We run 200 mm wafer lines that anneal implants, grow thin oxides and form silicides, and our batch furnaces hold wafers hot for too long.
We need a free-standing rapid thermal processing system that heats single wafers for seconds and handles them itself.

1. Volume is 60 machines a year. This is a premium product: clean, repeatable results come before price.
2. It takes notched SEMI M1 wafers from one 25-slot SEMI E1 cassette and returns them to a second. Operators set both down by hand from the front, 0.85 to 1.15 m above the floor.
3. Process range is 450 to 1050 °C at atmospheric pressure, with ramps of at least 100 °C/s. Heat must be adjustable between wafer centre and edge.
4. Output is at least 25 wafers an hour with a one-minute recipe. Wafers return to the plastic cassette below 70 °C.
5. No metal may touch a wafer. Filtered air must flow down over the handling area, leaving its outlet at 0.4 m/s or more.
6. Everything that sticks out included, it fits within 1.15 m wide, 1.3 m deep and 2.4 m high, and weighs at most 900 kg.
7. The supply is 208 V three-phase, at most 125 A on any phase.
8. Nitrogen, argon, oxygen and ammonia arrive overhead on 1/4 inch face seals, up to 8 l/min each. Oxygen and ammonia must never be fed together, whatever the software asks.
9. At the rear we provide cooling water (15 l/min, 2 to 4 bar) and cooling air on 1/2 inch compression fittings, valve air at 5.5 bar on 1/4 inch compression, and a process exhaust with a 7/8-14 face seal. Overhead are one 102 mm and two 51 mm extraction ducts.
10. Water leaks must be caught inside the machine.
11. Parts exposed to hot process gas must come out from the front for acid cleaning without dismantling the oven.
12. Opening any door must stop heating, wafer handling and process gas.

## Design

**What a fast ramp costs in power**

A 200 mm wafer weighs 53 g and stores about 48 J/K, so 100 °C/s takes 4.8 kW. At 1050 °C its two faces radiate about 7.6 kW at an emissivity of 0.7. The wafer must therefore absorb some 12.4 kW.

I choose 28 tungsten-halogen lamps of 1.5 kW, 42 kW in all, so 30% has to reach the wafer. With their current capped at 90% for the supply's sake, they give at most 0.9² x 42 = 34 kW, and at least 36% has to reach it. A single bank of 14 above the wafer would need 59%, and could trim the heat along one axis only. Two banks of 14, crossed at 90°, lie 42 mm above and below the wafer. Each is split 2-3-4-3-2, which gives ten zones between centre and edge.

**A flat quartz chamber, and no vacuum**

Gas and wafer are kept from the lamps by a quartz tube 262 x 36 mm outside with 3.5 mm walls. A round tube would have to clear the 200 mm wafer all round, which pushes the lamps beyond 100 mm from it.

The price of the flat shape is strength. Taking the 255 mm inner width as a clamped strip, 15 mbar gives pL²/2t² = 4 MPa. Vacuum would give about 270 MPa and break it. The brief asks only for atmospheric pressure, so the flat tube wins. A switch cuts gas and lamps at 15 mbar, and a relief valve opens at 70 mbar, above the 30 mbar that the tube is good for. It must be replaced by one that keeps the tube below 30 mbar at full gas flow, placed at the tube's inlet with a wide vent into the exhausted gas box. On the manifold, where it sits now, the gas pipe's own pressure drop would open it too soon.

**Reading the wafer, not the lamps**

A near-infrared pyrometer would see lamp light through the quartz. I buy one that works at 4.5 to 4.6 µm, where quartz is nearly opaque, and fuse a window 1 mm thick and 8 mm across into the tube. An 8 mm gold-plated sight tube passes between two lower lamps with 1 mm to spare each side. A thermocouple feedthrough allows calibration. Below about 600 °C lightly doped silicon is partly transparent at this wavelength, so a correction must be worked out there for each kind of wafer.

**Five stations round one axis**

The oven stands behind the handling bay. Beside the robot, it would reach 634 mm from the swing axis, and the far cassette's base reaches about 440 mm the other way. That leaves about 75 mm of the 1150 mm for both side walls, hinges and lamp wiring.

A robot on a straight track would need a fourth powered axis and a long sliding seal under open wafers. A fixed swing axis needs one wiper round a 90 mm column. The wafer centres lie 390 mm from the axis at both cassettes, 375 at the centring nest, 294 at the cooling plate and 458 in the oven. The reach ends at 473.

The lift is in the robot, so one axis serves every station. Slot 25 lies at z 1183.8 and the wafer can rise to 1188.8. A 12 x 5 ball screw and a 0.32 N m motor give about 360 N at 90% efficiency. The motor has a brake.

**Gears in the arm, loaded one way**

Two links of 126 mm carry spur trains of 40:20 and 20:40, which keep the blade radial. Belts would add tensioners and rubber dust near the wafers.

Gears bring play. Each mesh has 0.08 mm, so the forearm's four meshes give 0.32 mm at the wrist gear's 20 mm radius. At the wafer, 280 mm out, that is 4.5 mm. A spiral spring at the wrist, wound to 0.25 to 0.44 N m over the reach, holds the meshes on one flank. Bronze and stainless gears alternate in the trains.

The blade is ground alumina, 2.5 mm thick. Between two wafers in a cassette there is 6.35 − 0.725 = 5.6 mm, which leaves 3.1 mm for clearance and lifting. A 201 mm pocket holds the wafer by its rim.

**Cooling outside the oven**

Cooling in the oven would block it for the next wafer. Instead, three quartz pins lower the wafer to 0.2 mm above a water-cooled aluminium plate. The gas film passes about 150 W/m²K and the wafer stores about 1350 J/m²K, so the time constant is 9 s. From 600 °C to 70 °C over a 30 °C plate takes about 24 s.

**A bed that keeps taught positions**

Robot, oven and station pedestals stand on one machined steel plate, 25 mm thick and about 135 kg. Mounting stations on the 1.5 mm perforated deck would let an operator's hand shift them. The deck only guides air and covers the bed. The plate rests on three cross rails of a welded steel frame, whose posts also form part of the skin.

**Oven walls, water and door**

The oven is six plates of 6061 aluminium, gold-plated to reflect lamp light. At 60 a year a casting would need patterns and carry a risk of porosity. Milled plates with straight gun-drilled bores need neither pattern nor core, but the bores must be plugged and their crossings kept clear of the plugs.

I allow for 27 kW of steady heat. At 12 l/min the closed loop warms by 27,000 / (0.2 x 4190) = 32 K. A 30 kW plate exchanger passes this to the works' water, whose temperature is still to be asked: the exchanger's size and the 30 °C cooling plate depend on it.

The oven door moves on a parallelogram, 60 mm forward and 60 mm down, so it leaves its seal without a long wipe. With 370 N at the cylinder rod, 19.8 mm of effective lever and a 60 mm crank, it presses with 122 N, and with 145 N at the cylinder's peak of 440 N. The hollow seal should need about 85 N.

**Making 60 a year**

Panels, doors and liners are laser-cut or punched, and most are folded, with bend radii equal to the sheet thickness and relieved corners. The status bezel is milled ABS, since a mould would not pay. The quartz tube and tray are cut from drawn sections and plate, then fused. Gas-wetted metal is 316L, and the supply line is welded from the exhausted gas box to the oven. Lamps, motors, bearings, guides, valves, flow controllers, computers and switchgear are bought.

**Order of assembly**

- Weld and coat the frame, then fit power, water, computers, fascia and doors.
- Build bed, oven and oven door as one module and bring it in from the rear.
- Lower in the gas box. Fit tube, tray and flange from the front, over the open oven door.
- Add the deck and the cooling plate, whose screws are reached through the robot's hole in the bed. Lower in the robot, then fit bay wall, the other stations, blade, filter unit, hood and rear panels.

**Check against the brief**

1. Volume: the processes suit 60 a year. Not costed.
2. Cassettes: met. They stand at 1006 mm, within 850 to 1150, and all 25 slots are within the lift.
3. Temperature, ramp and evenness: to be tested. Ten zones provide the adjustment.
4. Output: to be tested. I estimate 45 s of handling, so 3600 / (45 + 60) = 34 an hour. The 70 °C return is also to be tested.
5. Contact: missed at the cooling plate. The gap there is 0.2 mm, while 0.1° of tilt in the pins' guide takes 0.25 mm at the plate's far edge, and a bowed wafer takes more. Three ceramic stand-offs in the plate must carry the wafer there, with the pins sunk below them, to be tested with bowed wafers. Elsewhere in the machine wafers touch only alumina, quartz and PTFE. Air: 700 m³/h through 0.365 m² is 0.53 m/s, to be tested against the filter's resistance. The front 76 mm of the cassette wafers lies ahead of the filter opening. It must reach that much further forward, with the ion bar moved out of its way; over 0.43 m² the speed is then 0.45 m/s, if the blower holds its 700 m³/h. A wafer in the nest overhangs the opening by 31 mm at the left and 8 mm at the rear, so the nest must move in by as much.
6. Size: met, at 1044 of 1150 mm over the hinges, 1175 of 1300 mm from tower lamps to rear stop guard, and 2123 of 2400 mm to the duct ends. Mass: not shown yet. The model comes to 816 of 900 kg, with round figures for bought parts and without the changes called for here. It must be summed again with the bought parts' true weights and with those changes.
7. Current: missed at full power. The busiest phase carries 125 A for the lamps and about 133 A with the controls, for the seconds of a ramp. The firing board must cap lamp current at 90%, which should bring it to 121 A, at some cost in ramp rate. That is to be measured on a ramp from cold lamps. Holding at 1200 °C takes about 81 A for the lamps.
8. Gases: 1/4 inch face seals and 10 l/min controllers meet the need of 8 l/min. A relay board blocks oxygen and ammonia together, to be tested. They share a manifold, so recipes must flush it between them, and the board must block the second gas until the nitrogen controller has shown flow for a set time. There is no purge line, so the ammonia line must be purged from the works' gas cabinet before it is opened. Whether the cabinet can do this is an open question to the works; if not, the line needs its own nitrogen purge valve.
9. Services: fittings (1/2 and 1/4 inch compression, 7/8-14 face seal) and ducts (one of 101.6 mm, two of 50.8) met. Flow and pressure drop are to be tested.
10. Leaks: missed in places. A gutter under the oven's water joints drains to a 6.2 litre tray. The tank alone holds 4.5 litres; the rest of the loop's water must be added up, and the tray made deeper if it falls short. The water joints of the cooling plate and of its tap on the triac plate lie outside it, and so do the threads of the works' water valves at the rear panel. Drip pans drained into the tray must go under the first two. A leak ahead of the works' valves cannot be shut off and would overfill the tray, so each valve must be in one piece with its union.
11. Cleaning: met for tube, tray and flange, missed for the oven door and the exhaust's block and pipe, which stay in place. The door needs pins that draw out and the exhaust a joint that opens, with room to come forward. Eight screws free the flange, and tube and tray draw out forward. The oven must be drained first and the robot lowered and turned away.
12. Doors: all nine have switches, as do both lamp covers. The stopping function is to be tested.

One more hazard remains. The bay is open at the front for loading, so a hand can reach the robot, whose lift can push with 1000 N at its peak. A front window must close the whole opening and count as a door under item 12, so cassettes can be changed only between runs. The guides fitted cover only the top 291 mm.

None of the changes called for above is in the model that follows yet. We will not release it for building until the relief valve, flush timer, front window, drip pans, one-piece water valves, stand-offs, current cap, longer filter opening, shifted nest, door pins and exhaust joint are in.

design.py (build123d, millimetres) builds the pieces and their assembly, and ends with product, the parts list, where each made piece names the folder of its shop programs. Its other words: bodies: what moves as one, the first standing still; joins: how the copies of a body hold; joints: a tree, each at 0 in the pose drawn; stops: copies that meet at the end of a range; loops: pins that close a linkage; couples: gears, screws, belts and cables; springs: their two ends; order: each copy with the way it comes from, and how far; show: about six seconds of the product at work; yearly: how many are made in a year; spec: the ratings, loads, sizes and flows of such a product; drives: what moves each axis; tools: tool points with their payload; harnesses: wires and cables with their ends, holds and runs, cut to length; fills: oil, gas, sand, potting or vacuum in a vessel, not drawn. Part 1 of 13:

FILE: design.py
"""Single-wafer rapid thermal processor for 200 mm wafers, with cassette robot and clean air hood."""
from functools import cache, wraps
from math import acos, ceil, cos, degrees, dist, pi, radians, sin, sqrt, tan

from build123d import *


# ---- Cabinet
WIDTH, DEPTH, HEIGHT = 1016, 1067, 2083
SIDE = WIDTH / 2
LEFT, RIGHT = SIDES = (-1, 1)
SKIN, LINER, GAP = 2, 1.5, 3  # painted sheet, stainless sheet, joint round a door

# ---- Frame
FRAME_Z, HOOD_Z = 50, 1670
SLIM, SLIM_WALL, TUBE, TUBE_WALL, TUBE_CORNER = 30, 3, 50, 5, 1.5  # the corner's radius in walls
INSIDE, BACK = SIDE - SLIM, DEPTH - SKIN
POST_DEPTH, POST_LENGTH = 185, HOOD_Z - FRAME_Z
MID_Y, MID_POST = 615, 80
REAR_Y = BACK - TUBE / 2
FORE, AFT = (POST_DEPTH, MID_Y - MID_POST / 2), (MID_Y + MID_POST / 2, BACK - TUBE)  # the two openings of a side
KERB_Z, WAIST_Z, SILL_Z = FRAME_Z + TUBE, 719, 965
FORE_WAIST, AFT_WAIST = 60, 100
CEILING_Z = HOOD_Z + SLIM
FLOOR_Z, FLOOR = 92, 15
BED_Z, BED, BED_WIDTH, BED_Y = 900, 25, 840, (120, 1055)
EYE_BOLT, FLOOR_EYES, BED_EYES = (12, 1.75), [(-452, 0), (452, 0)], [(s * 398, y) for y in (270, 672) for s in SIDES]  # for lifting
SIGNAL_SLOTS = (-230, 330)
GUTTER = [(x, y, 11) for x, y in ((-237, 800), (-144, 800), (-144, 965), (150, 965), (150, 704), (-166, 704), (-166, 640), (166, 640), (166, 690), (190, 690),
                                  (190, 870), (216, 870), (216, 1040), (-237, 1040), (-237, 1016), (-166, 1016), (-166, 874), (-237, 874))]
GUTTER_DEPTH, GUTTER_DRAIN, SIGHT_SLOT, SIGHT_SLOT_Y, SLOT_KERB = 4, (-215, 825), (70, 140, 30), 808, (6, 4)
BED_RAIL_Z = BED_Z - BED - TUBE / 2
KERB_Y, BED_RAIL_Y = SLIM_WALL + TUBE / 2, POST_DEPTH - SLIM_WALL - TUBE / 2
FEET = [(s * x, y) for x, y in ((460, KERB_Y), (425, REAR_Y)) for s in SIDES]
FOOT_PAD = 12
TRIM_HOLES = (141, 165, 499, 523)  # for the trim of a cleanroom wall
LUG = (25, 15, 50)
BOSS = SLIM - SLIM_WALL

# ---- Doors and panels
RETURN, LATCH_RETURN = 24, 16
PIVOT_DEPTH, PIVOT_IN, PIVOT_D, PIVOT_LENGTH = 15, 30, 8, 8
LATCH, LATCH_CUT, LATCH_IN = (30, 56), (26, 50), 43
PAWL_DEPTH, PAWL, PAWL_WIDTH, PAWL_REACH = 18.3, 3, 12, 55
PAWL_SLOT, PAWL_DROP = (PAWL + 2, 60, 2), 20
LOW_LATCH_Z, BAY_LATCH_Z, GAS_LATCH_Z = 412, 1327, 1240
STOP_BELOW, DOOR_STOP, SWITCH_IN, MAGNET = 100, (24, 40, 4), 16, (13, 36, 4)  # door stop and its switch, below the latch
BAY_SWITCH_Y, MAGNET_NOTCH, MAGNET_BLOCK, FLAP_SWITCH, FLAP_RETURN = 440, 80, (25, 40, 20), (-120, 644), 20
HINGE_Z, HINGE_OUT, HINGE_WING, HINGE_HALF = (1031, 1625), 7, 14, 31
BAY_SWING, DOOR_SWING, FRONT_SWING, FLAP_SWING = 178, 130, 98, 146
GAS_WINDOW, GAS_WINDOW_Z = (290, 197), 1395
PANEL_SEAM_Z, UTILITY_Z, PANEL_STRIP = 1350, (835, 1170), (25, 480, 10)
LAMP_HATCH, LAMP_HATCH_Z, HATCH_LAP = (320, 115, 8), 992, 15
COVER_SWITCH_IN, COVER_SWITCH_Z, HATCH_SWITCH_AT, HATCH_BRACKET = 44, 860, (-85, 1038), (-9, 12, 48)
POCKET_DEPTH, CABLE_PLUG_AT = 80, (150, 158)
PORT_Y, PORT_Z, VENT, VENT_AT = 375, 922, (220, 95), (430, 838)
SPARE_PORT, SPARE_PORTS = 10, [(232, 882), (272, 832), (232, 802)]
FRONT_HALF, FRONT_LATCH = 476, (437, 675)
KNOCKOUT, KNOCKOUT_AT, KNOCKOUT_PITCH = (36, 28, 10), (-423, 253), (44, 41)
KNOCKOUT_SLIT = 1.6  # wide enough for the laser to pierce in

# ---- Bay
DECK_Z, DECK_Y, WALL_Y, DECK_HALF = 970, 152, 645, 474
SLOPE, LIP, RAMP_HALF, RAMP_LENGTH = 45, 28, 440, 180
HOLE, HOLE_PITCH, DECK_HOLE, DECK_PITCH = 5, 8, 6, 12
WELL = [(45, 221), (166, 298), (166, 552), (216, 552)]  # right half of the robot's opening
DECK_POST = DECK_Z - LINER - BED_Z
WELL_DEPTH, WELL_END, DECK_KERB, DECK_KERB_Y = 60, 544, (16, 22), (215, 540)
DECK_POSTS = [(s * x, y) for x, y in ((110, 185), (405, 185), (405, 625), (250, 625)) for s in SIDES]
KNOB_X, KNOB_DOWN = 142, 106
FLAP_Z, FLAP_TOP, FLAP_WINDOW, FLAP_WINDOW_Z = 1319, 1664, (500, 82), 1568
WALL_HALF, WALL_FOOT, WALL_NOTCH = 474, 1020, (312, 452, 1050)
GRILLE_X, GRILLE_TOP = (200, 444), 1040
JAMB_Y, GUIDE_Z = 545, 1377
SCAVENGER_WIDTH, SCAVENGER_TOP, SCAVENGER_LENGTH, SCAVENGER_TILT = 325, 1229, 169, 14

# ---- Fascia and status panel
FASCIA_Z, TONGUE_HALF, TONGUE_Z, FASCIA_SHELF = 744, 192, 516, 48
FASCIA_TOP = DECK_Z - DECK_Y + (SKIN - LINER) / cos(radians(SLOPE))
STOP_AT, RESET_AT, ON_AT, OFF_AT, PILOT_AT, DISKETTE_AT = (0, 746), (73, 753), (-72, 680), (-72, 651), (-97, 666), (86, 669)
KEY_CUT, DISKETTE = (24, 18), (25.4, 101.6, 146)
STATUS, STATUS_Z, STATUS_DEPTH, STATUS_BEVEL, STATUS_FACE = (364, 212), 1965, 22, 30, (300, 152)
SIGN, SIGN_X, TIER, PANE = (102, 62), 78, 74, 3
HOOD_SCREWS, HOOD_PLUG_X, HOOD_PLUG_Z = (104, 331, 558, 785, 1012), 486, (1713, 1761)
HATCH, HATCH_AT = (385, 338), (842, 1881)

# ---- Clean air
FILTER, FILTER_Y, FILTER_GASKET, FILTER_SQUEEZE, FILTER_CLAMP = (915, 457, 70), 340, 6, 2, (40, 44, 4)
PLENUM, BLOWER_D, BLOWER_TOP, INTAKE_D = (950, 526, 200), 280, 120, 264
ION_BAR, ION_BAR_AT, ION_SOCKET_AT = (700, 22), (-120, 48), (460, 44)

# ---- Stations, about the robot's axis: distance and bearing
ROBOT_Y = 385
CASSETTE_R, CASSETTE_BEARINGS = 390, (216, -36)
NEST_R, NEST_BEARING, NEST_D = 375, 169, 190
COOLER_R, COOLER_BEARING, COOLER_D, COOLER_Z, COOLER = 294, 9, 180, 988, 12
COOLER_LID, COOLER_HUB, COOLER_RING, COOLER_CHANNEL = (128, 4), 10, 100, (12, 4)  # the water's way
COOLER_FEEDS, COOLER_BORE, COOLER_FLAT, COOLER_PORT_Z, COOLER_SEAT = [(-11, 3), (11, 3)], 6, 22, 20, (10, 1.5)
PROXIMITY, PIN_STROKE, PIN_CYLINDER, PIN_CYLINDER_X, PIN_ROD, SPIDER = 0.2, 20, (29, 60, 33), 52, (8, 40), 5  # the wafer's gap over the cooling plate, and the pins that lower it
PIN_GUIDE, PIN_GUIDE_SPAN, PIN_YOKE, PIN_HOLE, PIN_PORT = 6, 44, (12, 56, 6), 5, 42
STATION_Z, STATION_PLATE, PEDESTAL_D, PEDESTAL_NOTCH = 1000, 8, 60, 72
SENSOR_X, SENSOR_LEAD_X, WAFER_SENSOR_AT = -42, -38, (-60, 555)
CASSETTE_BASE, CASSETTE_TAPER = (224, 220, 124), 12  # length, width at the mouth and at the heel
CASSETTE_RAIL, CASSETTE_RAIL_AT, CASSETTE_SEAT, CASSETTE_LIP = (200, 14), (5, 76), 6, (8, 5)
CASSETTE_EARS = [((-105, -70), 117), ((80, 105), 78)]  # along, and half the width between the lips: a SEMI E1 200 mm cassette is 233 over its flanges and 155 at most over its legs
NEST_STEPS, NEST_RISE, NEST_LEAD = (52, 63, 75.5, 88, 100.5, 108), 8, 30
NEST_HOLE, NEST_HOLES = 4.5, (50, 76)  # spare holes between the blocks
WAFER_D, WAFER = 200, 0.725  # SEMI M1

# ---- Oven, about the wafer's centre
OVEN_Y, OVEN_Z = 843, 1010
CAVITY, CAVITY_HEIGHT, OVEN_WALL, OVEN_PLATE = 284, 104, 16, 20
OVEN_SIZE = CAVITY + 2 * OVEN_WALL
OVEN_TOP = CAVITY_HEIGHT / 2 + OVEN_PLATE
MOUTH, FLANGE, FLANGE_WIDTH, FLANGE_Z = WALL_Y - OVEN_Y, 16, 320, (-33, 52)
SLOT, DOOR_SEAL, TUBE_SEAL, CORD, GROOVE = (256, 16, 6), (268, 26, 10), (272, 46, 13), 3.5, 4.5
DOVETAIL, DOVETAIL_DEPTH, DOVETAIL_ANGLE, DOVETAIL_ENTRY = 6.2, 0.8 * CORD - 0.1, 60, 6.5
QUARTZ, QUARTZ_WALL, QUARTZ_END, QUARTZ_CAP, QUARTZ_FLANGE, QUARTZ_RIM = (262, 36, 8), 3.5, 126, 4, (281, 55, 17.5), 6
QUARTZ_Y = MOUTH + FLANGE + 1
LAMPS, LAMP_PITCH, LAMP_Z, LAMP_D, LAMP_LENGTH, HOLDER_THREAD = 14, 20, 42, 10, 312, 14
ZONES, RETURNS, HOLDER_OUT, LAMP_LINK = (2, 3, 4, 3, 2), (5, 4, 5), 16, (12, 2)  # lamps of a bank that share a triac, and a return
LAMP_ROW = [LAMP_PITCH * (k - (LAMPS - 1) / 2) for k in range(LAMPS)]
WATERWAY, WATER_X, WATER_CROSS, PORT_THREAD = 8, (35, 105), 125, 10
INLET_X, FLOOR_BOSS = 138, 10  # they keep each plug and its thread clear of the bore that crosses
RING_Z, WALL_TAIL, RING_SEAT, CORNER_SCREW_Z = (-27, 27), 14, (12, 1.5), (-7, 42)  # two waterways run round the walls; the seat of an O-ring 8 x 2
FLANGE_WAY, FLANGE_WAY_X, FLANGE_WAY_Z, FLANGE_PORT_Z, WELD_PLUG = 5, 136, -14.5, 39, (8, 4)
EXHAUST_BORE, EXHAUST_BLOCK, EXHAUST_Y = 7.5, (44, 24, 21), 8
AIR_LID, AIR_PAN, AIR_OUT, AIR_OUT_D, NOZZLE = (196, 250, 20), (180, 210, 18), (60, 0), 38, 3
DUCT, DUCT_WALL, DUCT_BEND, GAS_DUCT, DUCT_TOP = 50.8, 1.5, 100, 101.6, HEIGHT + 40  # the works' ducts are clamped on above the roof
DUCT_STUB, DUCT_SPLAY, DUCT_SETBACK, DUCT_JOG = 45, 36, 124, (260, 470)  # the cooling duct rises behind the upper lamps' way out, and comes forward again between those heights
COOLING_DUCT_X, SCAVENGER_DUCT, DUCT_GROMMET = 350, (110, 752, 1140), 56
RISING_DUCTS = [SCAVENGER_DUCT[:2], (COOLING_DUCT_X, OVEN_Y + AIR_OUT[0])]
TRAY, PIN_CIRCLE, PIN_D, NIPPLE, NIPPLE_WALL = 2.5, 150, 3, 10, 2
NIPPLE_BORE, NIPPLE_LEAD, NIPPLE_CORD, NIPPLE_GLAND = 12, 20, 3, (14.8, 3.9)  # the nipple touches only its O-ring
TUBE_PAD, TUBE_PAD_X = (18, 6, 0.8), 90
SIGHT_GLASS, SIGHT_BORE, SIGHT_COLLAR, SIGHT_GAP, BAFFLE, BAFFLE_Y = (8, 1), 6, (18, 3), 2, (200, 22), 115
TRIAC_PLATE, TRIAC_Y, TRIAC_POSTS = (380, 220, 15), 52, [(s * 136, y) for y in (-42, 95) for s in SIDES]
TRIAC, TRIAC_COLUMNS, TRIAC_ROWS = (45, 58, 30), range(-100, 101, 50), (-76, 0)
SOCKET = 12  # a tube ends so far above its fitting's seat

# ---- Oven door: a parallelogram, drawn open
DOOR, DOOR_LUG, DOOR_LINK, DOOR_LEVER = (324, 12, 44), 12, 60, 28  # open, it lies below the way out of flange and tube
CRANK_AT, LINK_OFFSET = (622, 948), 16
LINK_X, CHEEK_X, CHEEK_TOP, CYLINDER_X, CYLINDER_LENGTH = (162.5, 175.5), (176, 196), 1035, 206, 160
CHEEK_BACK, GUARD_TOP = 30, 1075
DOOR_STROKE = 2 * DOOR_LEVER * sin(radians(45))

# ---- Robot
LIFT_RANGE, SWING_RANGE, FOLD_RANGE = (-18, 182), (-260, 80), (-52, 50)
HEADING, FOLD = 180, -24  # as drawn: the blade's bearing, and the upper arm's angle from square to it
TUCKED = -36  # the fold at which the arm swings between stations
MODULE, BACKLASH, GEAR_FACE = 1, 0.04, 6
LARGE, SMALL, IDLER, SWING_WHEEL, SWING_PINION = 40, 20, 32, 120, 24
LINK, LINK_WIDTH = MODULE * ((LARGE + SMALL) / 2 + 3 * IDLER), 54
ARM_Z = 947
UPPER_Z, FORE_Z = (0, 4, 13, 26), (27, 36, 45, 51)  # faces of cover, gear room and housing, from the arm's underside
GEAR_LIFT = 1.5
SPIRAL, SPIRAL_PITCH, SPIRAL_HALF_TURNS, SPIRAL_ROOM, HOOK_R, ARM_PIN = (0.8, 6), 1.9, 7, (25, 49), 15, 3  # the wrist spring's strip; the pocket's two diameters
COVER_DOWELS, LOCKING_BUSH = [(24, -22.5), (102, 22.5)], (26, 11)
BRIDGE, BRIDGE_SPAN, BRIDGE_ANGLE, BRIDGE_POST = (162, 46, 6), 142, 33, 16
HOLDER_Z, BLADE, BLADE_WIDTH, BLADE_ROOT, BLADE_REACH, BLADE_LIP, BLADE_PAD = (52, 58), 2.5, 50, (14, 54), 280, 4, 0.5
WAFER_POCKET, WAFER_LEDGE = (WAFER_D + 1, 0.7), (3, 0.2)  # diameter and depth; width, and height above the pocket's floor
POCKET_LEAD = 1.5  # the pocket's sloping rim catches a wafer that lies 2 off centre
HOLDER_HEEL, HOLDER_SLIT, HOLDER_SCREW = (22, 16), (34, 3), (-11, 8)  # the blade holder's clamp
SWING_STOP_R, SWING_PIN, SWING_BUFFER, REACH_STOP_R, REACH_PIN, REACH_SLOT = 46, (6, 14), (10, 8), 16, (4, 10), (5, 3.5)
SPIGOT, WIPER, DOWEL, GEAR_HUB, IDLER_PIN = (46, 4), (100, 6), (6, 20), 35, 6
ROBOT_FLANGE, ROBOT_D, ROBOT_BASE_Z, ROBOT_PLATE = (290, 12), 232, 396, 16
ROBOT_CIRCLE = ROBOT_FLANGE[0] - 20
CARRIAGE_Z, COLUMN_D, COLUMN_TOP = 612, 90, ARM_Z - 2
BACK_Y, BACK_HEIGHT, SPINE_Y, SPINE_WIDTH, RAIL_X, RAIL_Z = (48, 60), 102, (76, 92), 124, 42, (568, 898)
SCREW_X, SCREW_LEAD = -72, 5
PINION_X = MODULE * (SWING_WHEEL + SWING_PINION) / 2
WHEEL_Z, BELL, BELL_CIRCLE, MOTOR_CIRCLE = 580, 44, 48, 31
LIFT_MOTOR_LENGTH, SWING_MOTOR_LENGTH, REACH_MOTOR_LENGTH, MOTOR_SQUARE, MOTOR_CAP = 120, 100, 112, 42, 38
SEAT, IDLER_SEAT, PRESS, DRIVE_FIT = 0.01, 0.007, 0.02, 0.03  # interference: bearing rings (k5, N7), the smallest bores, small hubs, hubs that carry the arm's torque
SLIP = 0.02  # play: the thin bearings' outer rings slide into H7 bores, on retaining compound
LEAD_IN, RELIEF, CROSS_PIN = 0.25, 0.2, (3, 16)

# ---- Gas, water, power, controls
GAS_BOX_X, GAS_BOX_Y, GAS_BOX_TOP = (-455, -270), (700, 1000), 1662
GAS_LINES, MFC_Z, GAS_AXIS, INLET_HOLE = (760, 820, 880, 940), 1440, 12.7, 20
GAS_GROMMET, GAS_GROMMET_AT = 42, (740, 1160)
GAS_RIM, GAS_RIM_WIDTH, GAS_COVER, DRAUGHT_SWITCH, DRAUGHT_AT = 3, 22, 4, (56, 56, 30), (-335, 1090)
GASES = ["N2", "Ar", "O2", "NH3"]
FACE_SEAL, FACE_GASKET, INLET_LENGTH, WELD_SOCKET = (14.29, 1.411), (11.9, 0.7), 68, 4  # 1/4 inch face seal, 9/16-18
VALVE_FOOT, SEAL_STUB, PILOT_TEE = -120, 28, 24
GAS_TUBE, EXHAUST_TUBE, GAS_WALL, GAS_BEND, EXHAUST_AT = 6.35, 9.53, 0.9, 20, (410, 1095)
BULKHEAD, BULKHEAD_Y, PARTITION_X = 3, MID_Y + TUBE / 2, -110
CABLEWAY, CABLEWAY_X, CABLEWAY_Z, LOW_CABLEWAY, BED_EARTH, OVEN_EARTH = (60, 40, 15), (-390, -160), 782, (150, 150), (300, 860), (-226, 780)
BOARD, BOARD_SPACER, BOARD_EDGE, BOARD_CORNER, FIRING_BOARD, INTERLOCK_BOARD, INTERLOCK_AT = 1.6, 10, 5, 2, (220, 70), (200, 120), (-300, 620)
GAS_BOARD, GAS_BOARD_AT, HOOD_BOARD, HOOD_BOARD_AT = (180, 90), (-300, 470), (120, 70), (-180, 215)
FAN, FAN_DEPTH, FAN_BORE, FAN_SCREWS, FAN_AT, GUARD_SLOT, GUARD_PITCH = 92, 27, 88, 82.5, (380, 155), 6, 9
EAR, POLE_PITCH, POLE_DEPTH, SUPPLY_CABLE = 16, 35, 45, 32
BREAKER, LINE_FILTER, CONTACTOR, FUSES = (105, 165, 86), (110, 250, 150), (120, 158, 132), (144, 220, 80)
DISTRIBUTOR, DISTRIBUTOR_AT, FEED_SLOT_Y = (81, 70, 55), (268, 835), 940
FEED_X, LAMP_FEED_X, BREAKER_Z, FILTER_Z, CONTACTOR_Z, FUSES_Z, EARTH_BAR_Z = 400, 262, 635, 350, 304, 570, 790
HANDLE_D, HANDLE_Y, HANDLE_SHAFT, HANDLE_BRACKET = 64, 1044, 8, (70, 4)
RAIL_LENGTH, RAIL_MIDDLE, RAIL_ROWS, RAIL_PITCH, WIRE_DEPTH = 260, 57.5, (712, 530, 350), 37, 30
WIRE_DUCT, DUCT_ROWS, RISER_X, RISER_Z, RISER_LID = (40, 60), (800, 625, 435), -93, (230, 820), 470
SERVO_DRIVE, BUS_COMPUTER, COMPUTER, VALVE_ISLAND = (50, 120, 130), (280, 260, 180), (200, 400, 360), (70, 120, 30)
SERVO_Z, SERVO_TIE_Z, SERVO_SOCKET_Y, FAN_CONTROL, FAN_CONTROL_AT = 530, 333, 610, (140, 110, 60), (-330, 180)
SERVO_X, TIE_MOUNT, TIE_BASE, SERVO_CABLE, SWING_CABLE_Y = (-130, PINION_X, 0), (22, 16, 9), (19, 19, 6), 6.1, -60
TIE_HOLE, TIE_BRIDGE = 7, 4
LACING_BAR, LACING_X, COMB, COMB_TOOTH, COMB_X, CONSOLE_PITCH, LOOM_BRIDGE = (25, 5, 400), -240, (150, 36, 12), (8, 18), 452, 60, (276, 10, 90)
CYLINDER_PORTS, CYLINDER_PORT, VALVE_PORTS, VALVE_PORT, DOOR_VALVE = (-110, -26), 26, (22, 9), 45, -27
ISLAND_SOCKETS = (-22, -5), (25, 50)
PILOT_VALVES, PILOT_Z, PILOT_PORT = (40, 210, 30), 1250, (0, -110, 60)
EXCHANGER, EXCHANGER_Z, FILTER_HEAD, FLOW_SWITCH = (112, 260, 95), 740, (105, 50, 112), 56
TANK, TANK_AT, TANK_FOOT, TANK_LID, TANK_RETURN, SUCTION_X, PUMP_AXIS = (140, 360), (-335, 780), 3, 5, (0, -45), -443, 62
STANDPIPE, STANDPIPE_WALL, DRAIN_BEARING, DRAIN_Z, DRAIN_BORE, WATER_FILTER_AT = (16, 62), 4, 150, 22, 8, (940, 622)
WATER_TRAY, WATER_AT, PUMP_AT, LEAK_AT, FILLER, PARTITION_Y = (335, 330, 60), (-285, 845), (-290, 955), (-435, 992), 24, (-135, 165)
PUMP_SHIELD, PUMP_SHIELD_AT, PUMP_SHIELD_FALL = (230, 120), (950, 303), 5
SPOUT_TAB, SPOUT_AT = (48, 40, 72), (140, -75)  # where the gutter's hose empties into the drip tray
HOSE, HOSE_THREAD, SMALL_HOSE, FITTING, ELBOW = 12.7, 16, 10, 24, 15  # a fitting's mouth stands so far from its seat or its bend
HOSE_BORES, SLEEVE_WALL = {HOSE: 9, SMALL_HOSE: 8, GAS_TUBE: 4, 4: 2.5}, 0.75

S235, DC01, SS304, SS303, SS316 = "mild steel S235", "steel DC01", "stainless steel 304", "stainless steel 303", "stainless steel 316L"
ALU, COPPER, POM, GLASS = "aluminium 6061-T6", "copper ETP", "acetal (POM)", "quartz glass"
CREAM, BLUE, BLACK, WHITE, GREY = "#d8d8cb paint", "#4f8496 paint", "#141416 plastic", "#eeeeea plastic", "#8b8f93 plastic"
STEEL, BRIGHT, ANODISED, GOLD, ZINC = "stainless steel", "aluminium", "#1b1b1e anodised", "gold", "zinc steel"
CUT = Mode.SUBTRACT
X, Y, Z = Vector(1, 0, 0), Vector(0, 1, 0), Vector(0, 0, 1)


# ======== Features. A span is (from, to), or a size about the origin; (u, v) are the other two axes in the order x, y, z.
def span(size):
    return tuple(sorted(size)) if isinstance(size, tuple) else (-size / 2, size / 2)


def middle(size):
    return sum(size) / 2


def length(size):
    return abs(size[1] - size[0])


def inset(size, by):
    return size[0] + by, size[1] - by


def grown(size, by):
    return size[0] + 2 * by, size[1] + 2 * by, size[2] + by


def grid(us, vs):
    return [(u, v) for u in us for v in vs]


def corners(wide, high):
    return grid(span(wide), span(high))


def polar(radius, angle):
    return radius * cos(radians(angle)), radius * sin(radians(angle))


def circle_of(d, count, start=45):
    return [polar(d / 2, start + 360 * k / count) for k in range(count)]


def raised(sketch, along, axis, mode):
    low, high = span(along)
    plane = {"X": Plane.YZ.offset(low), "Y": Plane.XZ.offset(-high), "Z": Plane.XY.offset(low)}[axis]
    extrude(plane * sketch, high - low, dir=plane.z_dir, mode=mode)


def outline(points):
    """A polygon; a third number rounds that corner."""
    with BuildSketch() as shape:
        Polygon(*[point[:2] for point in points], align=None)
        for u, v, radius in (point for point in points if len(point) == 3):
            fillet(shape.vertices().sort_by_distance((u, v, 0))[0], radius)
    return shape.sketch


def prism(points, along, axis="Z", mode=Mode.ADD):
    raised(outline(points), along, axis, mode)


def slab(size, along, at=((0, 0),), axis="Z", mode=Mode.ADD):
    """Rectangles (wide, high), or with round corners (wide, high, radius)."""
    with BuildSketch() as shape, Locations(*at):
        RectangleRounded(*size) if len(size) == 3 else Rectangle(*size)
    raised(shape.sketch, along, axis, mode)


def block(x, y, z, mode=Mode.ADD):
    slab((length(span(x)), length(span(y))), z, [(middle(span(x)), middle(span(y)))], mode=mode)


def rod(d, along, at=((0, 0),), axis="Z", mode=Mode.ADD):
    with BuildSketch() as shape, Locations(*at):
        Circle(d / 2)
    raised(shape.sketch, along, axis, mode)


def bore(d, along, at=((0, 0),), axis="Z"):
    rod(d, along, at, axis, CUT)


def hexagon(flats, along):
    prism(circle_of(flats / cos(pi / 6), 6, 0), along)


def stepped(start, *steps, lead=0):
    """A round piece's outside as (radius, z): each step is a diameter and the height at which it ends; lead: the chamfer on every shoulder."""
    points, z, sizes = [], start, [0, *(d for d, _ in steps), 0]
    for before, (d, end), after in zip(sizes, steps, sizes[2:]):
        first, last = (max(0, min(lead, (d - other) / 2)) for other in (before, after))
        points += [(d / 2 - first, z), (d / 2, z + first), (d / 2, end - last), (d / 2 - last, end)]
        z = end
    return list(dict.fromkeys((round(r, 4), round(z, 4)) for r, z in points))


def turned(start, *steps, hole=0, lead=0):
    points = stepped(start, *steps, lead=lead)
    revolve(Plane.XZ * outline([(hole / 2, points[0][1]), *points, (hole / 2, points[-1][1])]), Axis.Z)


def box_tube(wide, high, wall, along, axis):
    slab((wide, high, TUBE_CORNER * wall), along, axis=axis)
    slab((wide - 2 * wall, high - 2 * wall, (TUBE_CORNER - 1) * wall), along, axis=axis, mode=CUT)


def strip(points, t):
    """The section of a sheet that lies to the left of a line, bent with an inside radius of one thickness."""
    line = [Vector(*point) for point in points]
    ways = [(b - a).normalized() for a, b in zip(line, line[1:])]
    near, far = [], []
    for point, before, after in zip(line, [ways[0], *ways], [*ways, ways[-1]]):
        other, turn = point + Z.cross(before + after) * (t / (1 + before.dot(after))), before.cross(after).Z
        radii = ((), ()) if abs(turn) < 1e-6 else ((2 * t,), (t,)) if turn > 0 else ((t,), (2 * t,))
        near.append((point.X, point.Y, *radii[0]))
        far.append((other.X, other.Y, *radii[1]))
    return outline(near + far[::-1])


def folded(points, t, along, axis="Z"):
    raised(strip(points, t), along, axis, Mode.ADD)


def panel(points, t, returns):
    """A sheet with square corners, its outer face on z = 0. Each edge, anticlockwise, has a return toward -z: 0, a depth, (depth, angle), or (depth, 90, outward foot)."""
    returns = [each if isinstance(each, tuple) else (each, 90) for each in returns]
    line = [Vector(*point) for point in points]
    ways = [(b - a).normalized() for a, b in zip(line, line[1:] + line[:1])]
    backs = [2 * t * tan(radians(each[1] / 2)) * bool(each[0]) for each in returns]
    flat = [point + Z.cross(ways[k]) * backs[k] + Z.cross(ways[k - 1]) * backs[k - 1] for k, point in enumerate(line)]
    prism([(point.X, point.Y) for point in flat], (-t, 0))
    for k, (depth, angle, *foot) in enumerate(returns):
        if depth:
            after = (k + 1) % len(line)
            first, last = (2 * t if ways[a].cross(ways[b]).Z < 0 else t / 4 * bool(backs[a] and backs[b]) for a, b in ((k - 1, k), (k, after)))  # corner reliefs
            out, down = polar(depth, angle)
            section = [(-t, 0), (backs[k], 0), (backs[k] + out, down), *[(backs[k] + out + wide, down) for wide in foot]]
            plane = Plane(flat[k] + ways[k] * first, x_dir=ways[k].cross(Z), z_dir=ways[k])
            extrude(plane * strip(section, t), (flat[after] - flat[k]).length - first - last, dir=ways[k])


def tray(wide, high, t, returns):
    """A rectangular panel; returns at the bottom, right, top and left."""
    (u0, u1), (v0, v1) = span(wide), span(high)
    panel([(u0, v0), (u1, v0), (u1, v1), (u0, v1)], t, returns)


def staggered(wide, high, pitch):
    (u0, u1), (v0, v1), rise = span(wide), span(high), pitch * sqrt(3) / 2
    count = int((u1 - u0) / pitch)
    first = (u0 + u1 - count * pitch) / 2
    return [(first + pitch * (k + row % 2 / 2), v0 + row * rise) for row in range(int((v1 - v0) / rise) + 1) for k in range(count + 1 - row % 2)]


def guard_slots(d, along, at=(0, 0), axis="Z"):
    """A round field of slots that no finger passes."""
    rows = int(d / GUARD_PITCH)
    for v in (GUARD_PITCH * (k - (rows - 1) / 2) for k in range(rows)):
        slab((round(sqrt(d ** 2 - (2 * abs(v) + GUARD_SLOT / 2) ** 2)), GUARD_SLOT, 2.5), along, [(at[0], at[1] + v)], axis, CUT)


def walk(start, **to):
    """A line of points that goes along one axis at a time, in the order named."""
    points = [tuple(start)]
    for axis, value in to.items():
        points.append(tuple(value if name == axis[0] else old for name, old in zip("xyz", points[-1])))
    return points


def pipe(points, d, wall, bend):
    with BuildLine() as path:
        FilletPolyline(*points, radius=bend)
    with BuildSketch(Plane(points[0], z_dir=Vector(points[1]) - Vector(points[0]))) as section:
        Circle(d / 2)
        Circle(d / 2 - wall, mode=CUT)
    sweep(section.sketch, path.wire())


def teeth(count, along):
    """An involute spur gear, pressure angle 20 degrees, with a tooth on +x."""
    pitch = MODULE * count / 2
    base, tip, root = pitch * cos(radians(20)), pitch + MODULE, pitch - 1.25 * MODULE
    involute = lambda r: tan(acos(base / r)) - acos(base / r)
    half = lambda r: (pi / 2 / count - BACKLASH / 2 / pitch + involute(pitch) - involute(max(r, base))) * 180 / pi
    foot, step = max(base, root), 360 / count
    with BuildSketch() as wheel:
        with BuildLine():
            for angle in (k * step for k in range(count)):
                for s in SIDES:
                    ThreePointArc(*[polar(r, angle + s * half(r)) for r in (foot, pitch, tip)])
                    if foot > root:
                        Line(*[polar(r, angle + s * half(r)) for r in (root, foot)])
                ThreePointArc(*[polar(tip, angle + s * half(tip)) for s in (-1, 0, 1)])
                ThreePointArc(*[polar(root, angle + a) for a in (half(root), step / 2, step - half(root))])
        make_face()
    raised(wheel.sketch, along, "Z", Mode.ADD)


# ======== Places. On a wall, a piece's z points out of the cabinet and its y up.
def facing(point, way, across=None):
    way = Vector(way)
    return Plane(Vector(point), x_dir=across or (X if abs(way.Z) > 0.99 else Z.cross(way)), z_dir=way).location


def on_front(x, z, y=0):
    return facing((x, y, z), -Y)


def on_rear(x, z, y=DEPTH):
    return facing((x, y, z), Y)


def on_side(s, y, z, x=SIDE):
    return facing((s * x, y, z), X * s)


def spread(place, points, z=0):
    return [place * Pos(u, v, z) for u, v in points]


def listed(one_or_more):
    return one_or_more if isinstance(one_or_more, list) else [one_or_more]


def lifted(places, z):
    return [place * Pos(0, 0, z) for place in listed(places)]


def under(places, z):
    return [place * FLIP for place in lifted(places, z)]


def inward(place):
    """From the cabinet's wall to where the room is open upward."""
    x, y, z = place.position
    half, (front, rear) = 380 if z > WAIST_Z and y < MID_Y else 445, (100, 540) if y < MID_Y else (700, 980)
    return Vector(max(-half, min(x, half)) - x, max(front, min(y, rear)) - y if z < SILL_Z else 0, 220 * (z < 2 * KERB_Z))


FLIP = Rot(180, 0, 0)


# ======== The parts list. Each piece states its material, places and body; a row of screws is stated once and drills every piece that it passes.
PIECES, AT, SOCKETS, BODIES, JOINS, SCREWS, TIE_HOLES = {}, {}, {}, {"frame": []}, [], [], {}
PITCH = {3: 0.5, 4: 0.7, 5: 0.8, 6: 1, 8: 1.25}
CLEARANCE = {3: 3.4, 4: 4.5, 5: 5.5, 6: 6.6, 8: 9}
CAP_HEAD = {3: 5.5, 4: 7, 5: 8.5, 6: 10, 8: 13}
CAP, BUTTON = ("Cap screw", "ISO4762"), ("Button screw", "ISO7380")


def enter(name, entry, at, body):
    PIECES.setdefault(name, entry)
    known, at = AT.setdefault(name, []), listed(at)
    names = [f"{name}-{len(known) + k + 1}" for k in range(len(at))]
    known += at
    for copy, its_body in zip(names, body if isinstance(body, list) else [body] * len(at)):
        BODIES.setdefault(its_body, []).append(copy)
    return names


def piece(name, entry, at, body, perforation=None):
    enter(name, entry, at, body)
    return lambda draw: cache(wraps(draw)(lambda: perforated(drilled(draw(), name), *perforation) if perforation else drilled(draw(), name)))


def made(name, material, finish, at, body="frame", perforation=None, **more):
    return piece(name, {"folder": name.lower().replace(" ", "_").replace("-", "_"), "material": material, "finish": finish, **more}, at, body, perforation)


def bought(name, what, finish, grams, at, body="frame", wired=None, **more):
    SOCKETS[name] = wired
    return piece(name, {"bought": what, **({"finish": finish, "grams": grams} if finish else {}), **more}, at, body)


def thread(male, d, pitch, start, end):
    start, end = ([0, 0, each] if isinstance(each, (int, float)) else list(each) for each in (start, end))
    return {"male": male, "d": d, "pitch": pitch, "from": start, "to": end}


def tapped(places, d, pitch, depth):
    return [thread(False, d, pitch, place.position, (place * Pos(0, 0, -depth)).position) for place in places]


def ports(places, d=PORT_THREAD, depth=11):
    with Locations(*places):
        Cylinder(d / 2, depth, align=(Align.CENTER, Align.CENTER, Align.MAX), mode=CUT)


# A bought unit's connections are (plug or kind of wire end, place of the mouth), or ("ferrule", place, ways, pitch) for a row of screw terminals.
MOUTHS = {"RJ45": (12, 10), "C13": (24.5, 16.5), "USB-A": (12.5, 5), "USB-B": (8.5, 8), "D-sub 25": (40, 9), "D-sub 15": (26, 9), "D-sub 9": (18, 9), "Mini-Fit 3": (14, 6), "Mini-Fit 2x2": (10, 10),
          "pluggable 5.08 5": (26, 9), "JST XH 2": (7.5, 6), **{f"Micro-Fit 2x{n}": (3 * n + 1.5, 7.5) for n in (1, 2, 3, 4)}}
MOUTH_DEPTH = 2.5  # the contacts behind it are not drawn


def terminal_row(place, ways, pitch):
    return spread(place, grid([pitch * (k - (ways - 1) / 2) for k in range(ways)], [0]))


def sockets(name, front=0):
    """Cuts the unit's sockets and wire entries; front: the face on which its terminal screws are reached."""
    for by, place, *row in SOCKETS[name].values():
        if by in MOUTHS:
            with Locations(place):
                Box(*MOUTHS[by], MOUTH_DEPTH, align=(Align.CENTER, Align.CENTER, Align.MAX), mode=CUT)
        elif by == "ferrule":
            entry = min(0.45 * row[1], 15) if row[1] > 10 else min(3.5, 0.7 * row[1])
            ports(terminal_row(place, *row), entry, MOUTH_DEPTH)
            if front:
                bore(0.9 * entry, (front - 6, front), [tuple(each.position)[:2] for each in lifted(terminal_row(place, *row), -entry)])


def screws(kind, d, long, faces, points, through, into, body="frame", sunk=0, after=None, then=()):
    """Screws whose heads bear on the faces at the points; sunk: the depth of their counterbores; after: the copies that they join, if not all; then: their further way out."""
    places = [place for face in listed(faces) for place in spread(face, points, -sunk)]
    body = [each for each in body for _ in points] if isinstance(body, list) else body
    names = enter(f"{kind[0]} M{d}x{long}", {"bought": f"{kind[1]} M{d}x{long}", "finish": STEEL}, places, body)
    SCREWS.append({"d": d, "long": long, "sunk": sunk, "places": places, "names": names, "through": listed(through), "into": listed(into), "after": after, "then": then})


def screw_holes(name, room):
    """(row of screws, place in the piece) for each screw that passes the piece's box."""
    found = {}
    for row in (row for row in SCREWS if name in row["through"] + row["into"]):
        for place in (copy.inverse() * each for copy in AT[name] for each in row["places"]):
            way = Plane(place).z_dir
            shank = (place.position - way * (k / 2) for k in range(1, 2 * row["long"]))
            if any(all(low < v < high for low, v, high in zip(room.min, point, room.max)) for point in shank):
                found[tuple(round(v, 1) + 0 for v in place.position)] = row, place
    return list(found.values())


def drilled(blank, name):
    holes, drills = screw_holes(name, blank.bounding_box()), [Solid.make_cylinder(TIE_HOLE / 2, TUBE_WALL + 1, Plane(place * FLIP)) for place in TIE_HOLES.get(name, [])]
    if not holes + drills:
        return blank
    for row, place in holes:
        d, down, threaded = row["d"], Plane(place * FLIP), name in row["into"]
        depth = row["long"] + 3 * PITCH[d] * threaded
        drills.append(Solid.make_cylinder((d if threaded else CLEARANCE[d]) / 2, depth, down))
        if threaded and "bought" in PIECES[name]:
            depths = [down.to_local_coords(Vector(corner)).Z for corner in (blank & drills[-1]).vertices()]
            PIECES[name].setdefault("threads", []).append(thread(False, d, PITCH[d], *(down.origin + down.z_dir * z for z in (min(depths), max(depths)))))
        if row["sunk"] and not threaded:
            drills.append(Solid.make_cylinder(CAP_HEAD[d] / 2 + 0.5, row["sunk"], Plane(place)))
    with BuildPart() as p:
        add(blank)
        add(drills, mode=CUT)
    return p.part


def perforated(blank, t, d, centres):
    """Punches a field of holes through the flat between z = -t and 0, leaving a land round every edge and opening."""
    flats = [max((face for face in blank.faces().filter_by(Plane.XY) if abs(face.center().Z - z) < 1e-4), key=lambda face: face.area) for z in (0, -t)]
    rim = {(round(point.X / 2), round(point.Y / 2)) for edge in flats[0].edges() for point in edge.positions([k / (int(edge.length) + 1) for k in range(int(edge.length) + 2)])}
    land = [(i, j) for i, j in grid(range(-4, 5), range(-4, 5)) if dist((0, 0), (2 * i, 2 * j)) < d / 2 + 4]
    centres = [(u, v) for u, v in centres if not any((round(u / 2) + i, round(v / 2) + j) in rim for i, j in land) and flats[0].is_inside((u, v, 0))]
    rings = [[Wire.make_circle(d / 2, Plane((u, v, z))) for u, v in centres] for z in (0, -t)]
    faces = [Face(flat.outer_wire(), [*flat.inner_wires(), *holes]) for flat, holes in zip(flats, rings)]
    walls = [Face.extrude(ring.edge(), (0, 0, -t)) for ring in rings[0]]
    return Part([Solid(Shell([*(face for face in blank.faces() if face not in flats), *faces, *walls]))])


def copies(name):
    return [f"{name}-{k + 1}" for k in range(len(AT[name]))] if name in AT else [name]


def place_of(copy):
    name, _, number = copy.rpartition("-")
    return AT[name][int(number) - 1]


def join(how, first, second):
    """Joins copies pair by pair; the shorter list is shared out evenly along the longer."""
    first, second = ([copy for name in listed(names) for copy in copies(name)] for names in (first, second))
    count = max(len(first), len(second))
    JOINS.extend([first[k * len(first) // count], second[k * len(second) // count], how] for k in range(count))


@cache
def make_screw(kind, d, long):
    with BuildPart() as p:
        if kind == CAP:
            high, key = d, 0.8 * d
            turned(-long, (d, 0), (CAP_HEAD[d], high))
        else:
            high, key = 0.55 * d, 0.6 * d
            with BuildSketch(Plane.XZ):
                with BuildLine():
                    Polyline((0.4 * d, high), (0, high), (0, -long), (d / 2, -long), (d / 2, 0), (0.95 * d, 0), (0.95 * d, 0.08 * d))
                    RadiusArc((0.4 * d, high), (0.95 * d, 0.08 * d), d)
                make_face()
            revolve(axis=Axis.Z)
        prism(circle_of(key / cos(pi / 6), 6, 0), (0.45 * high, high), mode=CUT)
    return p.part


BEARINGS = {"608": (8, 22, 7), "626": (6, 19, 6), "6800": (10, 19, 5), "6801": (12, 21, 5), "6805": (25, 37, 7)}


def bearing_ring(number, inner):
    hole, outside, wide = BEARINGS[number]
    race = hole + 0.32 * (outside - hole)
    turned(0, (race, wide), hole=hole) if inner else turned(0, (outside, wide), hole=race + 0.5)
# ======== Frame: one weldment, powder coated
FRONT_POSTS, MID_POSTS, REAR_POSTS = ([f"{hand} {post} post" for hand in ("Left", "Right")] for post in ("front", "middle", "rear"))


def front_post(s):
    folded([(-s * SLIM, 0), (0, 0), (0, POST_DEPTH), (-s * SLIM, POST_DEPTH)][::s], SLIM_WALL, (0, POST_LENGTH))
    bore(6, (0, SLIM_WALL), [(-s * SLIM / 2, z - FRAME_Z) for z in TRIM_HOLES], "Y")


def pawl_slots(across, wall, heights, axis):
    slab(PAWL_SLOT, wall, [(across, z - FRAME_Z - PAWL_DROP) for z in heights], axis, CUT)


PAWL_MIDDLE = PAWL_DEPTH + PAWL / 2 + 0.7


def middle_post(s):
    box_tube(SLIM, MID_POST, SLIM_WALL, (0, POST_LENGTH), "Z")
    pawl_slots(s * (SLIM / 2 - PAWL_MIDDLE), (-MID_POST / 2, 0), (LOW_LATCH_Z, BAY_LATCH_Z), "Y")


@made("Left front post", S235, CREAM, Pos(-SIDE, 0, FRAME_Z))
def make_left_front_post():
    with BuildPart() as p:
        front_post(LEFT)
        bore(28, (0, SLIM_WALL), [(CABLE_PLUG_AT[0], CABLE_PLUG_AT[1] - FRAME_Z)], "X")
    return p.part


@made("Right front post", S235, CREAM, Pos(SIDE, 0, FRAME_Z))
def make_right_front_post():
    with BuildPart() as p:
        front_post(RIGHT)
    return p.part


@made("Left middle post", S235, CREAM, Pos(-SIDE + SLIM / 2, MID_Y, FRAME_Z))
def make_left_middle_post():
    with BuildPart() as p:
        middle_post(LEFT)
    return p.part


@made("Right middle post", S235, CREAM, Pos(SIDE - SLIM / 2, MID_Y, FRAME_Z))
def make_right_middle_post():
    with BuildPart() as p:
        middle_post(RIGHT)
    return p.part


@made("Left rear post", S235, CREAM, Pos(-SIDE + TUBE / 2, REAR_Y, FRAME_Z))
def make_left_rear_post():
    with BuildPart() as p:
        box_tube(TUBE, TUBE, TUBE_WALL, (0, POST_LENGTH), "Z")
        pawl_slots(PAWL_MIDDLE - TUBE / 2, (-TUBE / 2, 0), (LOW_LATCH_Z, GAS_LATCH_Z), "Y")
    return p.part


@made("Right rear post", S235, CREAM, Pos(SIDE - TUBE / 2, REAR_Y, FRAME_Z))
def make_right_rear_post():
    with BuildPart() as p:
        box_tube(TUBE, TUBE, TUBE_WALL, (0, POST_LENGTH), "Z")
        pawl_slots(TUBE / 2 - PAWL_MIDDLE, (-TUBE / 2, 0), (LOW_LATCH_Z,), "X")
    return p.part


def side_rails(opening, z, sides=SIDES):
    return [Pos(s * (SIDE - SLIM / 2), middle(opening), z) for s in sides]


@made("Fore kerb rail", S235, CREAM, side_rails(FORE, KERB_Z - TUBE / 2))
def make_fore_kerb_rail():
    with BuildPart() as p:
        box_tube(SLIM, TUBE, SLIM_WALL, length(FORE), "Y")
    return p.part


@made("Aft kerb rail", S235, CREAM, side_rails(AFT, KERB_Z - TUBE / 2))
def make_aft_kerb_rail():
    with BuildPart() as p:
        box_tube(SLIM, TUBE, SLIM_WALL, length(AFT), "Y")
    return p.part


@made("Fore waist rail", S235, CREAM, side_rails(FORE, WAIST_Z + FORE_WAIST / 2))
def make_fore_waist_rail():
    with BuildPart() as p:
        box_tube(SLIM, FORE_WAIST, SLIM_WALL, length(FORE), "Y")
    return p.part


@made("Sill rail", S235, CREAM, side_rails(FORE, SILL_Z - FORE_WAIST / 2, [LEFT]))
def make_sill_rail():
    with BuildPart() as p:
        box_tube(SLIM, FORE_WAIST, SLIM_WALL, length(FORE), "Y")
    return p.part


@made("Aft waist rail", S235, CREAM, side_rails(AFT, WAIST_Z + AFT_WAIST / 2))
def make_aft_waist_rail():
    with BuildPart() as p:
        box_tube(SLIM, AFT_WAIST, SLIM_WALL, length(AFT), "Y")
    return p.part


FRONT_RAIL, MID_RAIL, REAR_RAIL, TOP_RAIL = WIDTH - 4 * SLIM_WALL, 2 * INSIDE, WIDTH - 2 * TUBE, 2 * (INSIDE - SKIN)


@made("Front kerb rail", S235, CREAM, Pos(0, KERB_Y, KERB_Z - TUBE / 2))
def make_front_kerb_rail():
    with BuildPart() as p:
        box_tube(TUBE, TUBE, TUBE_WALL, FRONT_RAIL, "X")
        bore(18, (-TUBE / 2, 0), [(x, 0) for x, _ in FEET[:2]])
    return p.part


@made("Middle kerb rail", S235, CREAM, Pos(0, MID_Y, KERB_Z - TUBE / 2))
def make_middle_kerb_rail():
    with BuildPart() as p:
        box_tube(TUBE, TUBE, TUBE_WALL, MID_RAIL, "X")
    return p.part

@made("Rear kerb rail", S235, CREAM, Pos(0, REAR_Y, KERB_Z - TUBE / 2))
def make_rear_kerb_rail():
    with BuildPart() as p:
        box_tube(TUBE, TUBE, TUBE_WALL, REAR_RAIL, "X")
        bore(18, (-TUBE / 2, 0), [(x, 0) for x, _ in FEET[2:]])
    return p.part


@made("Front bed rail", S235, CREAM, Pos(0, BED_RAIL_Y, BED_RAIL_Z))
def make_front_bed_rail():
    with BuildPart() as p:
        box_tube(TUBE, TUBE, TUBE_WALL, FRONT_RAIL, "X")
    return p.part


@made("Middle bed rail", S235, CREAM, Pos(0, MID_Y, BED_RAIL_Z))
def make_middle_bed_rail():
    with BuildPart() as p:
        box_tube(TUBE, TUBE, TUBE_WALL, MID_RAIL, "X")
    return p.part


@made("Rear bed rail", S235, CREAM, Pos(0, REAR_Y, BED_RAIL_Z))
def make_rear_bed_rail():
    with BuildPart() as p:
        box_tube(TUBE, TUBE, TUBE_WALL, REAR_RAIL, "X")
    return p.part


TOP_Z, TOP_X, TOP_SIDES = HOOD_Z + SLIM / 2, SIDE - SKIN - SLIM / 2, ["Left top rail", "Right top rail"]
FLAP_SWITCH_AT = (FLAP_SWITCH[0], FLAP_SWITCH[1] - AFT[0] + SLIM / 2)


def switch_seat(x, y):
    return tapped([Pos(x, y, SLIM / 2)], 12, 1, SLIM_WALL)


def switch_holes(x, y, clear=20):
    bore(12, (0, SLIM / 2), [(x, y)])
    bore(clear, (-SLIM / 2, 0), [(x, y)])  # keeps the steel from the switch's face


@made("Left top rail", S235, CREAM, Pos(-TOP_X, 0, TOP_Z), threads=switch_seat(0, BAY_SWITCH_Y))
def make_left_top_rail():
    with BuildPart() as p:
        box_tube(SLIM, SLIM, SLIM_WALL, (SKIN, BACK), "Y")
        switch_holes(0, BAY_SWITCH_Y)
    return p.part


@made("Right top rail", S235, CREAM, Pos(TOP_X, 0, TOP_Z), threads=switch_seat(0, BAY_SWITCH_Y))
def make_right_top_rail():
    with BuildPart() as p:
        box_tube(SLIM, SLIM, SLIM_WALL, (SKIN, BACK), "Y")
        switch_holes(0, BAY_SWITCH_Y)
    return p.part


@made("Top cross rail", S235, CREAM, Pos(0, SLIM / 2, TOP_Z))
def make_top_cross_rail():
    with BuildPart() as p:
        box_tube(SLIM, SLIM, SLIM_WALL, TOP_RAIL, "X")
    return p.part


@made("Rear top rail", S235, CREAM, Pos(0, BACK - SLIM / 2, TOP_Z))
def make_rear_top_rail():
    with BuildPart() as p:
        box_tube(SLIM, SLIM, SLIM_WALL, TOP_RAIL, "X")  # tapped for the duct stay
    return p.part


@made("Flap rail", S235, CREAM, Pos(0, AFT[0] - SLIM / 2, TOP_Z), threads=switch_seat(*FLAP_SWITCH_AT))
def make_flap_rail():
    with BuildPart() as p:
        box_tube(SLIM, SLIM, SLIM_WALL, TOP_RAIL, "X")
        switch_holes(*FLAP_SWITCH_AT, 12.5)
    return p.part


@made("Rail cap", S235, CREAM, [on_front(s * TOP_X, TOP_Z) for s in SIDES])
def make_rail_cap():
    with BuildPart() as p:
        slab((SLIM, SLIM, 2), (-SKIN, 0))
    return p.part


FRONT_FLOOR_Y, REAR_FLOOR_Y = (KERB_Y + TUBE / 2, MID_Y - TUBE / 2), (BULKHEAD_Y, AFT[1])


@made("Front floor", S235, CREAM, Pos(0, middle(FRONT_FLOOR_Y), FLOOR_Z), threads=tapped(spread(Pos(), FLOOR_EYES), *EYE_BOLT, FLOOR))
def make_front_floor():
    with BuildPart() as p:
        block(MID_RAIL, length(FRONT_FLOOR_Y), (-FLOOR, 0))
        bore(EYE_BOLT[0], (-FLOOR, 0), FLOOR_EYES)
        slab((20, 200, 9), (-FLOOR, 0), grid(range(-100, 101, 40), [-120]), mode=CUT)  # the bay's air leaves here
    return p.part


@made("Rear floor", S235, CREAM, Pos(0, middle(REAR_FLOOR_Y), FLOOR_Z), threads=tapped(spread(Pos(), FLOOR_EYES), *EYE_BOLT, FLOOR))
def make_rear_floor():
    with BuildPart() as p:
        block(MID_RAIL, length(REAR_FLOOR_Y), (-FLOOR, 0))
        bore(EYE_BOLT[0], (-FLOOR, 0), FLOOR_EYES)
    return p.part


@made("Foot pad", S235, CREAM, spread(Pos(), FEET, FRAME_Z), threads=[thread(False, 16, 2, -FOOT_PAD, 0)])
def make_foot_pad():
    with BuildPart() as p:
        block(50, 35, (-FOOT_PAD, 0))
        bore(16, (-FOOT_PAD, 0))
    return p.part


@bought("Levelling foot", "levelling foot M16 x 60, stainless base 64", STEEL, 380, spread(Pos(), FEET), material=SS304, threads=[thread(True, 16, 2, 28, 85)])
def make_levelling_foot():
    with BuildPart() as p:
        revolve(Plane.XZ * outline([(0, 0), (32, 0), (32, 9, 4), (12, 18), (0, 18)]), Axis.Z)
        hexagon(19, (18, 28))
        rod(16, (28, 85))
    return p.part


@bought("Foot nut", "ISO4035 M16", None, 0, spread(Pos(), FEET, FRAME_Z - FOOT_PAD - 8))
def make_foot_nut():
    with BuildPart() as p:
        hexagon(24, (0, 8))
        bore(16, (0, 8))
    return p.part


FASCIA_LUG_Z, FRONT_PIVOT_Z = FASCIA_Z + 36, KERB_Z + GAP + PIVOT_IN


@made("Fascia lug", S235, CREAM, [Pos(s * (FRONT_HALF + LUG[0] / 2), SLIM_WALL + LUG[1] / 2, FASCIA_LUG_Z) * Rot(0, 90 - 90 * s, 0) for s in SIDES])
def make_fascia_lug():
    with BuildPart() as p:
        block(*LUG)
    return p.part


@made("Keeper", S235, CREAM, [Pos(s * (INSIDE + 11), SLIM_WALL + LUG[1] / 2, FRONT_LATCH[1]) for s in SIDES])
def make_keeper():
    with BuildPart() as p:
        block(20, *LUG[1:])
    return p.part


@made("Pivot lug", S235, CREAM, [Pos(s * (FRONT_HALF + GAP + LUG[1] / 2), PIVOT_DEPTH, FRONT_PIVOT_Z) * Rot(0, 90 - 90 * s, 0) for s in SIDES])
def make_pivot_lug():
    with BuildPart() as p:
        block(LUG[1], 2 * (PIVOT_DEPTH - SLIM_WALL), LUG[0])
    return p.part


LINER_SCREWS, DOOR_LINER_SCREWS = grid([45], (1010, 1175, 1340, 1640)), grid((270, 480), (1050, 1290, 1610))


@made("Liner boss", S235, CREAM, [on_side(s, y, z, SIDE - t) for t, points in ((SLIM_WALL, LINER_SCREWS), (SKIN, DOOR_LINER_SCREWS)) for s in SIDES for y, z in points], ["frame"] * 8 + ["left bay door"] * 6 + ["right bay door"] * 6)
def make_liner_boss():
    with BuildPart() as p:
        rod(16, (-BOSS, 0))
    return p.part


FRONT_FACE, LACING_TOP = BED_RAIL_Y - TUBE / 2, BED_RAIL_Z + 10
CONSOLE_ROW, COMB_Z = (-CONSOLE_PITCH, 0, CONSOLE_PITCH), WAIST_Z + FORE_WAIST


@made("Lacing bar", S235, CREAM, Pos(LACING_X, FRONT_FACE - LACING_BAR[1] / 2, LACING_TOP))
def make_lacing_bar():
    with BuildPart() as p:
        block(*LACING_BAR[:2], (-LACING_BAR[2], 0))  # the cassette sensors' leads are tied to it
    return p.part


@made("Cable comb", DC01, CREAM, Pos(COMB_X, PORT_Y, COMB_Z))
def make_cable_comb():
    with BuildPart() as p:
        (long, foot, lip), (wide, high) = COMB, COMB_TOOTH  # each console cable is tied to a tooth
        folded([(0, -lip), (0, 0), (foot, 0)], SKIN, long, "Y")
        slab(COMB_TOOTH, (-SKIN, 0), grid(CONSOLE_ROW, [-lip - high / 2]), "X")
        slab((2 * wide, 5, 2), (-SKIN, 0), grid(CONSOLE_ROW, [-lip - high]), "X")
    return p.part


DOWELS = circle_of(ROBOT_CIRCLE, 2, 30)  # a robot that is changed keeps its taught stations
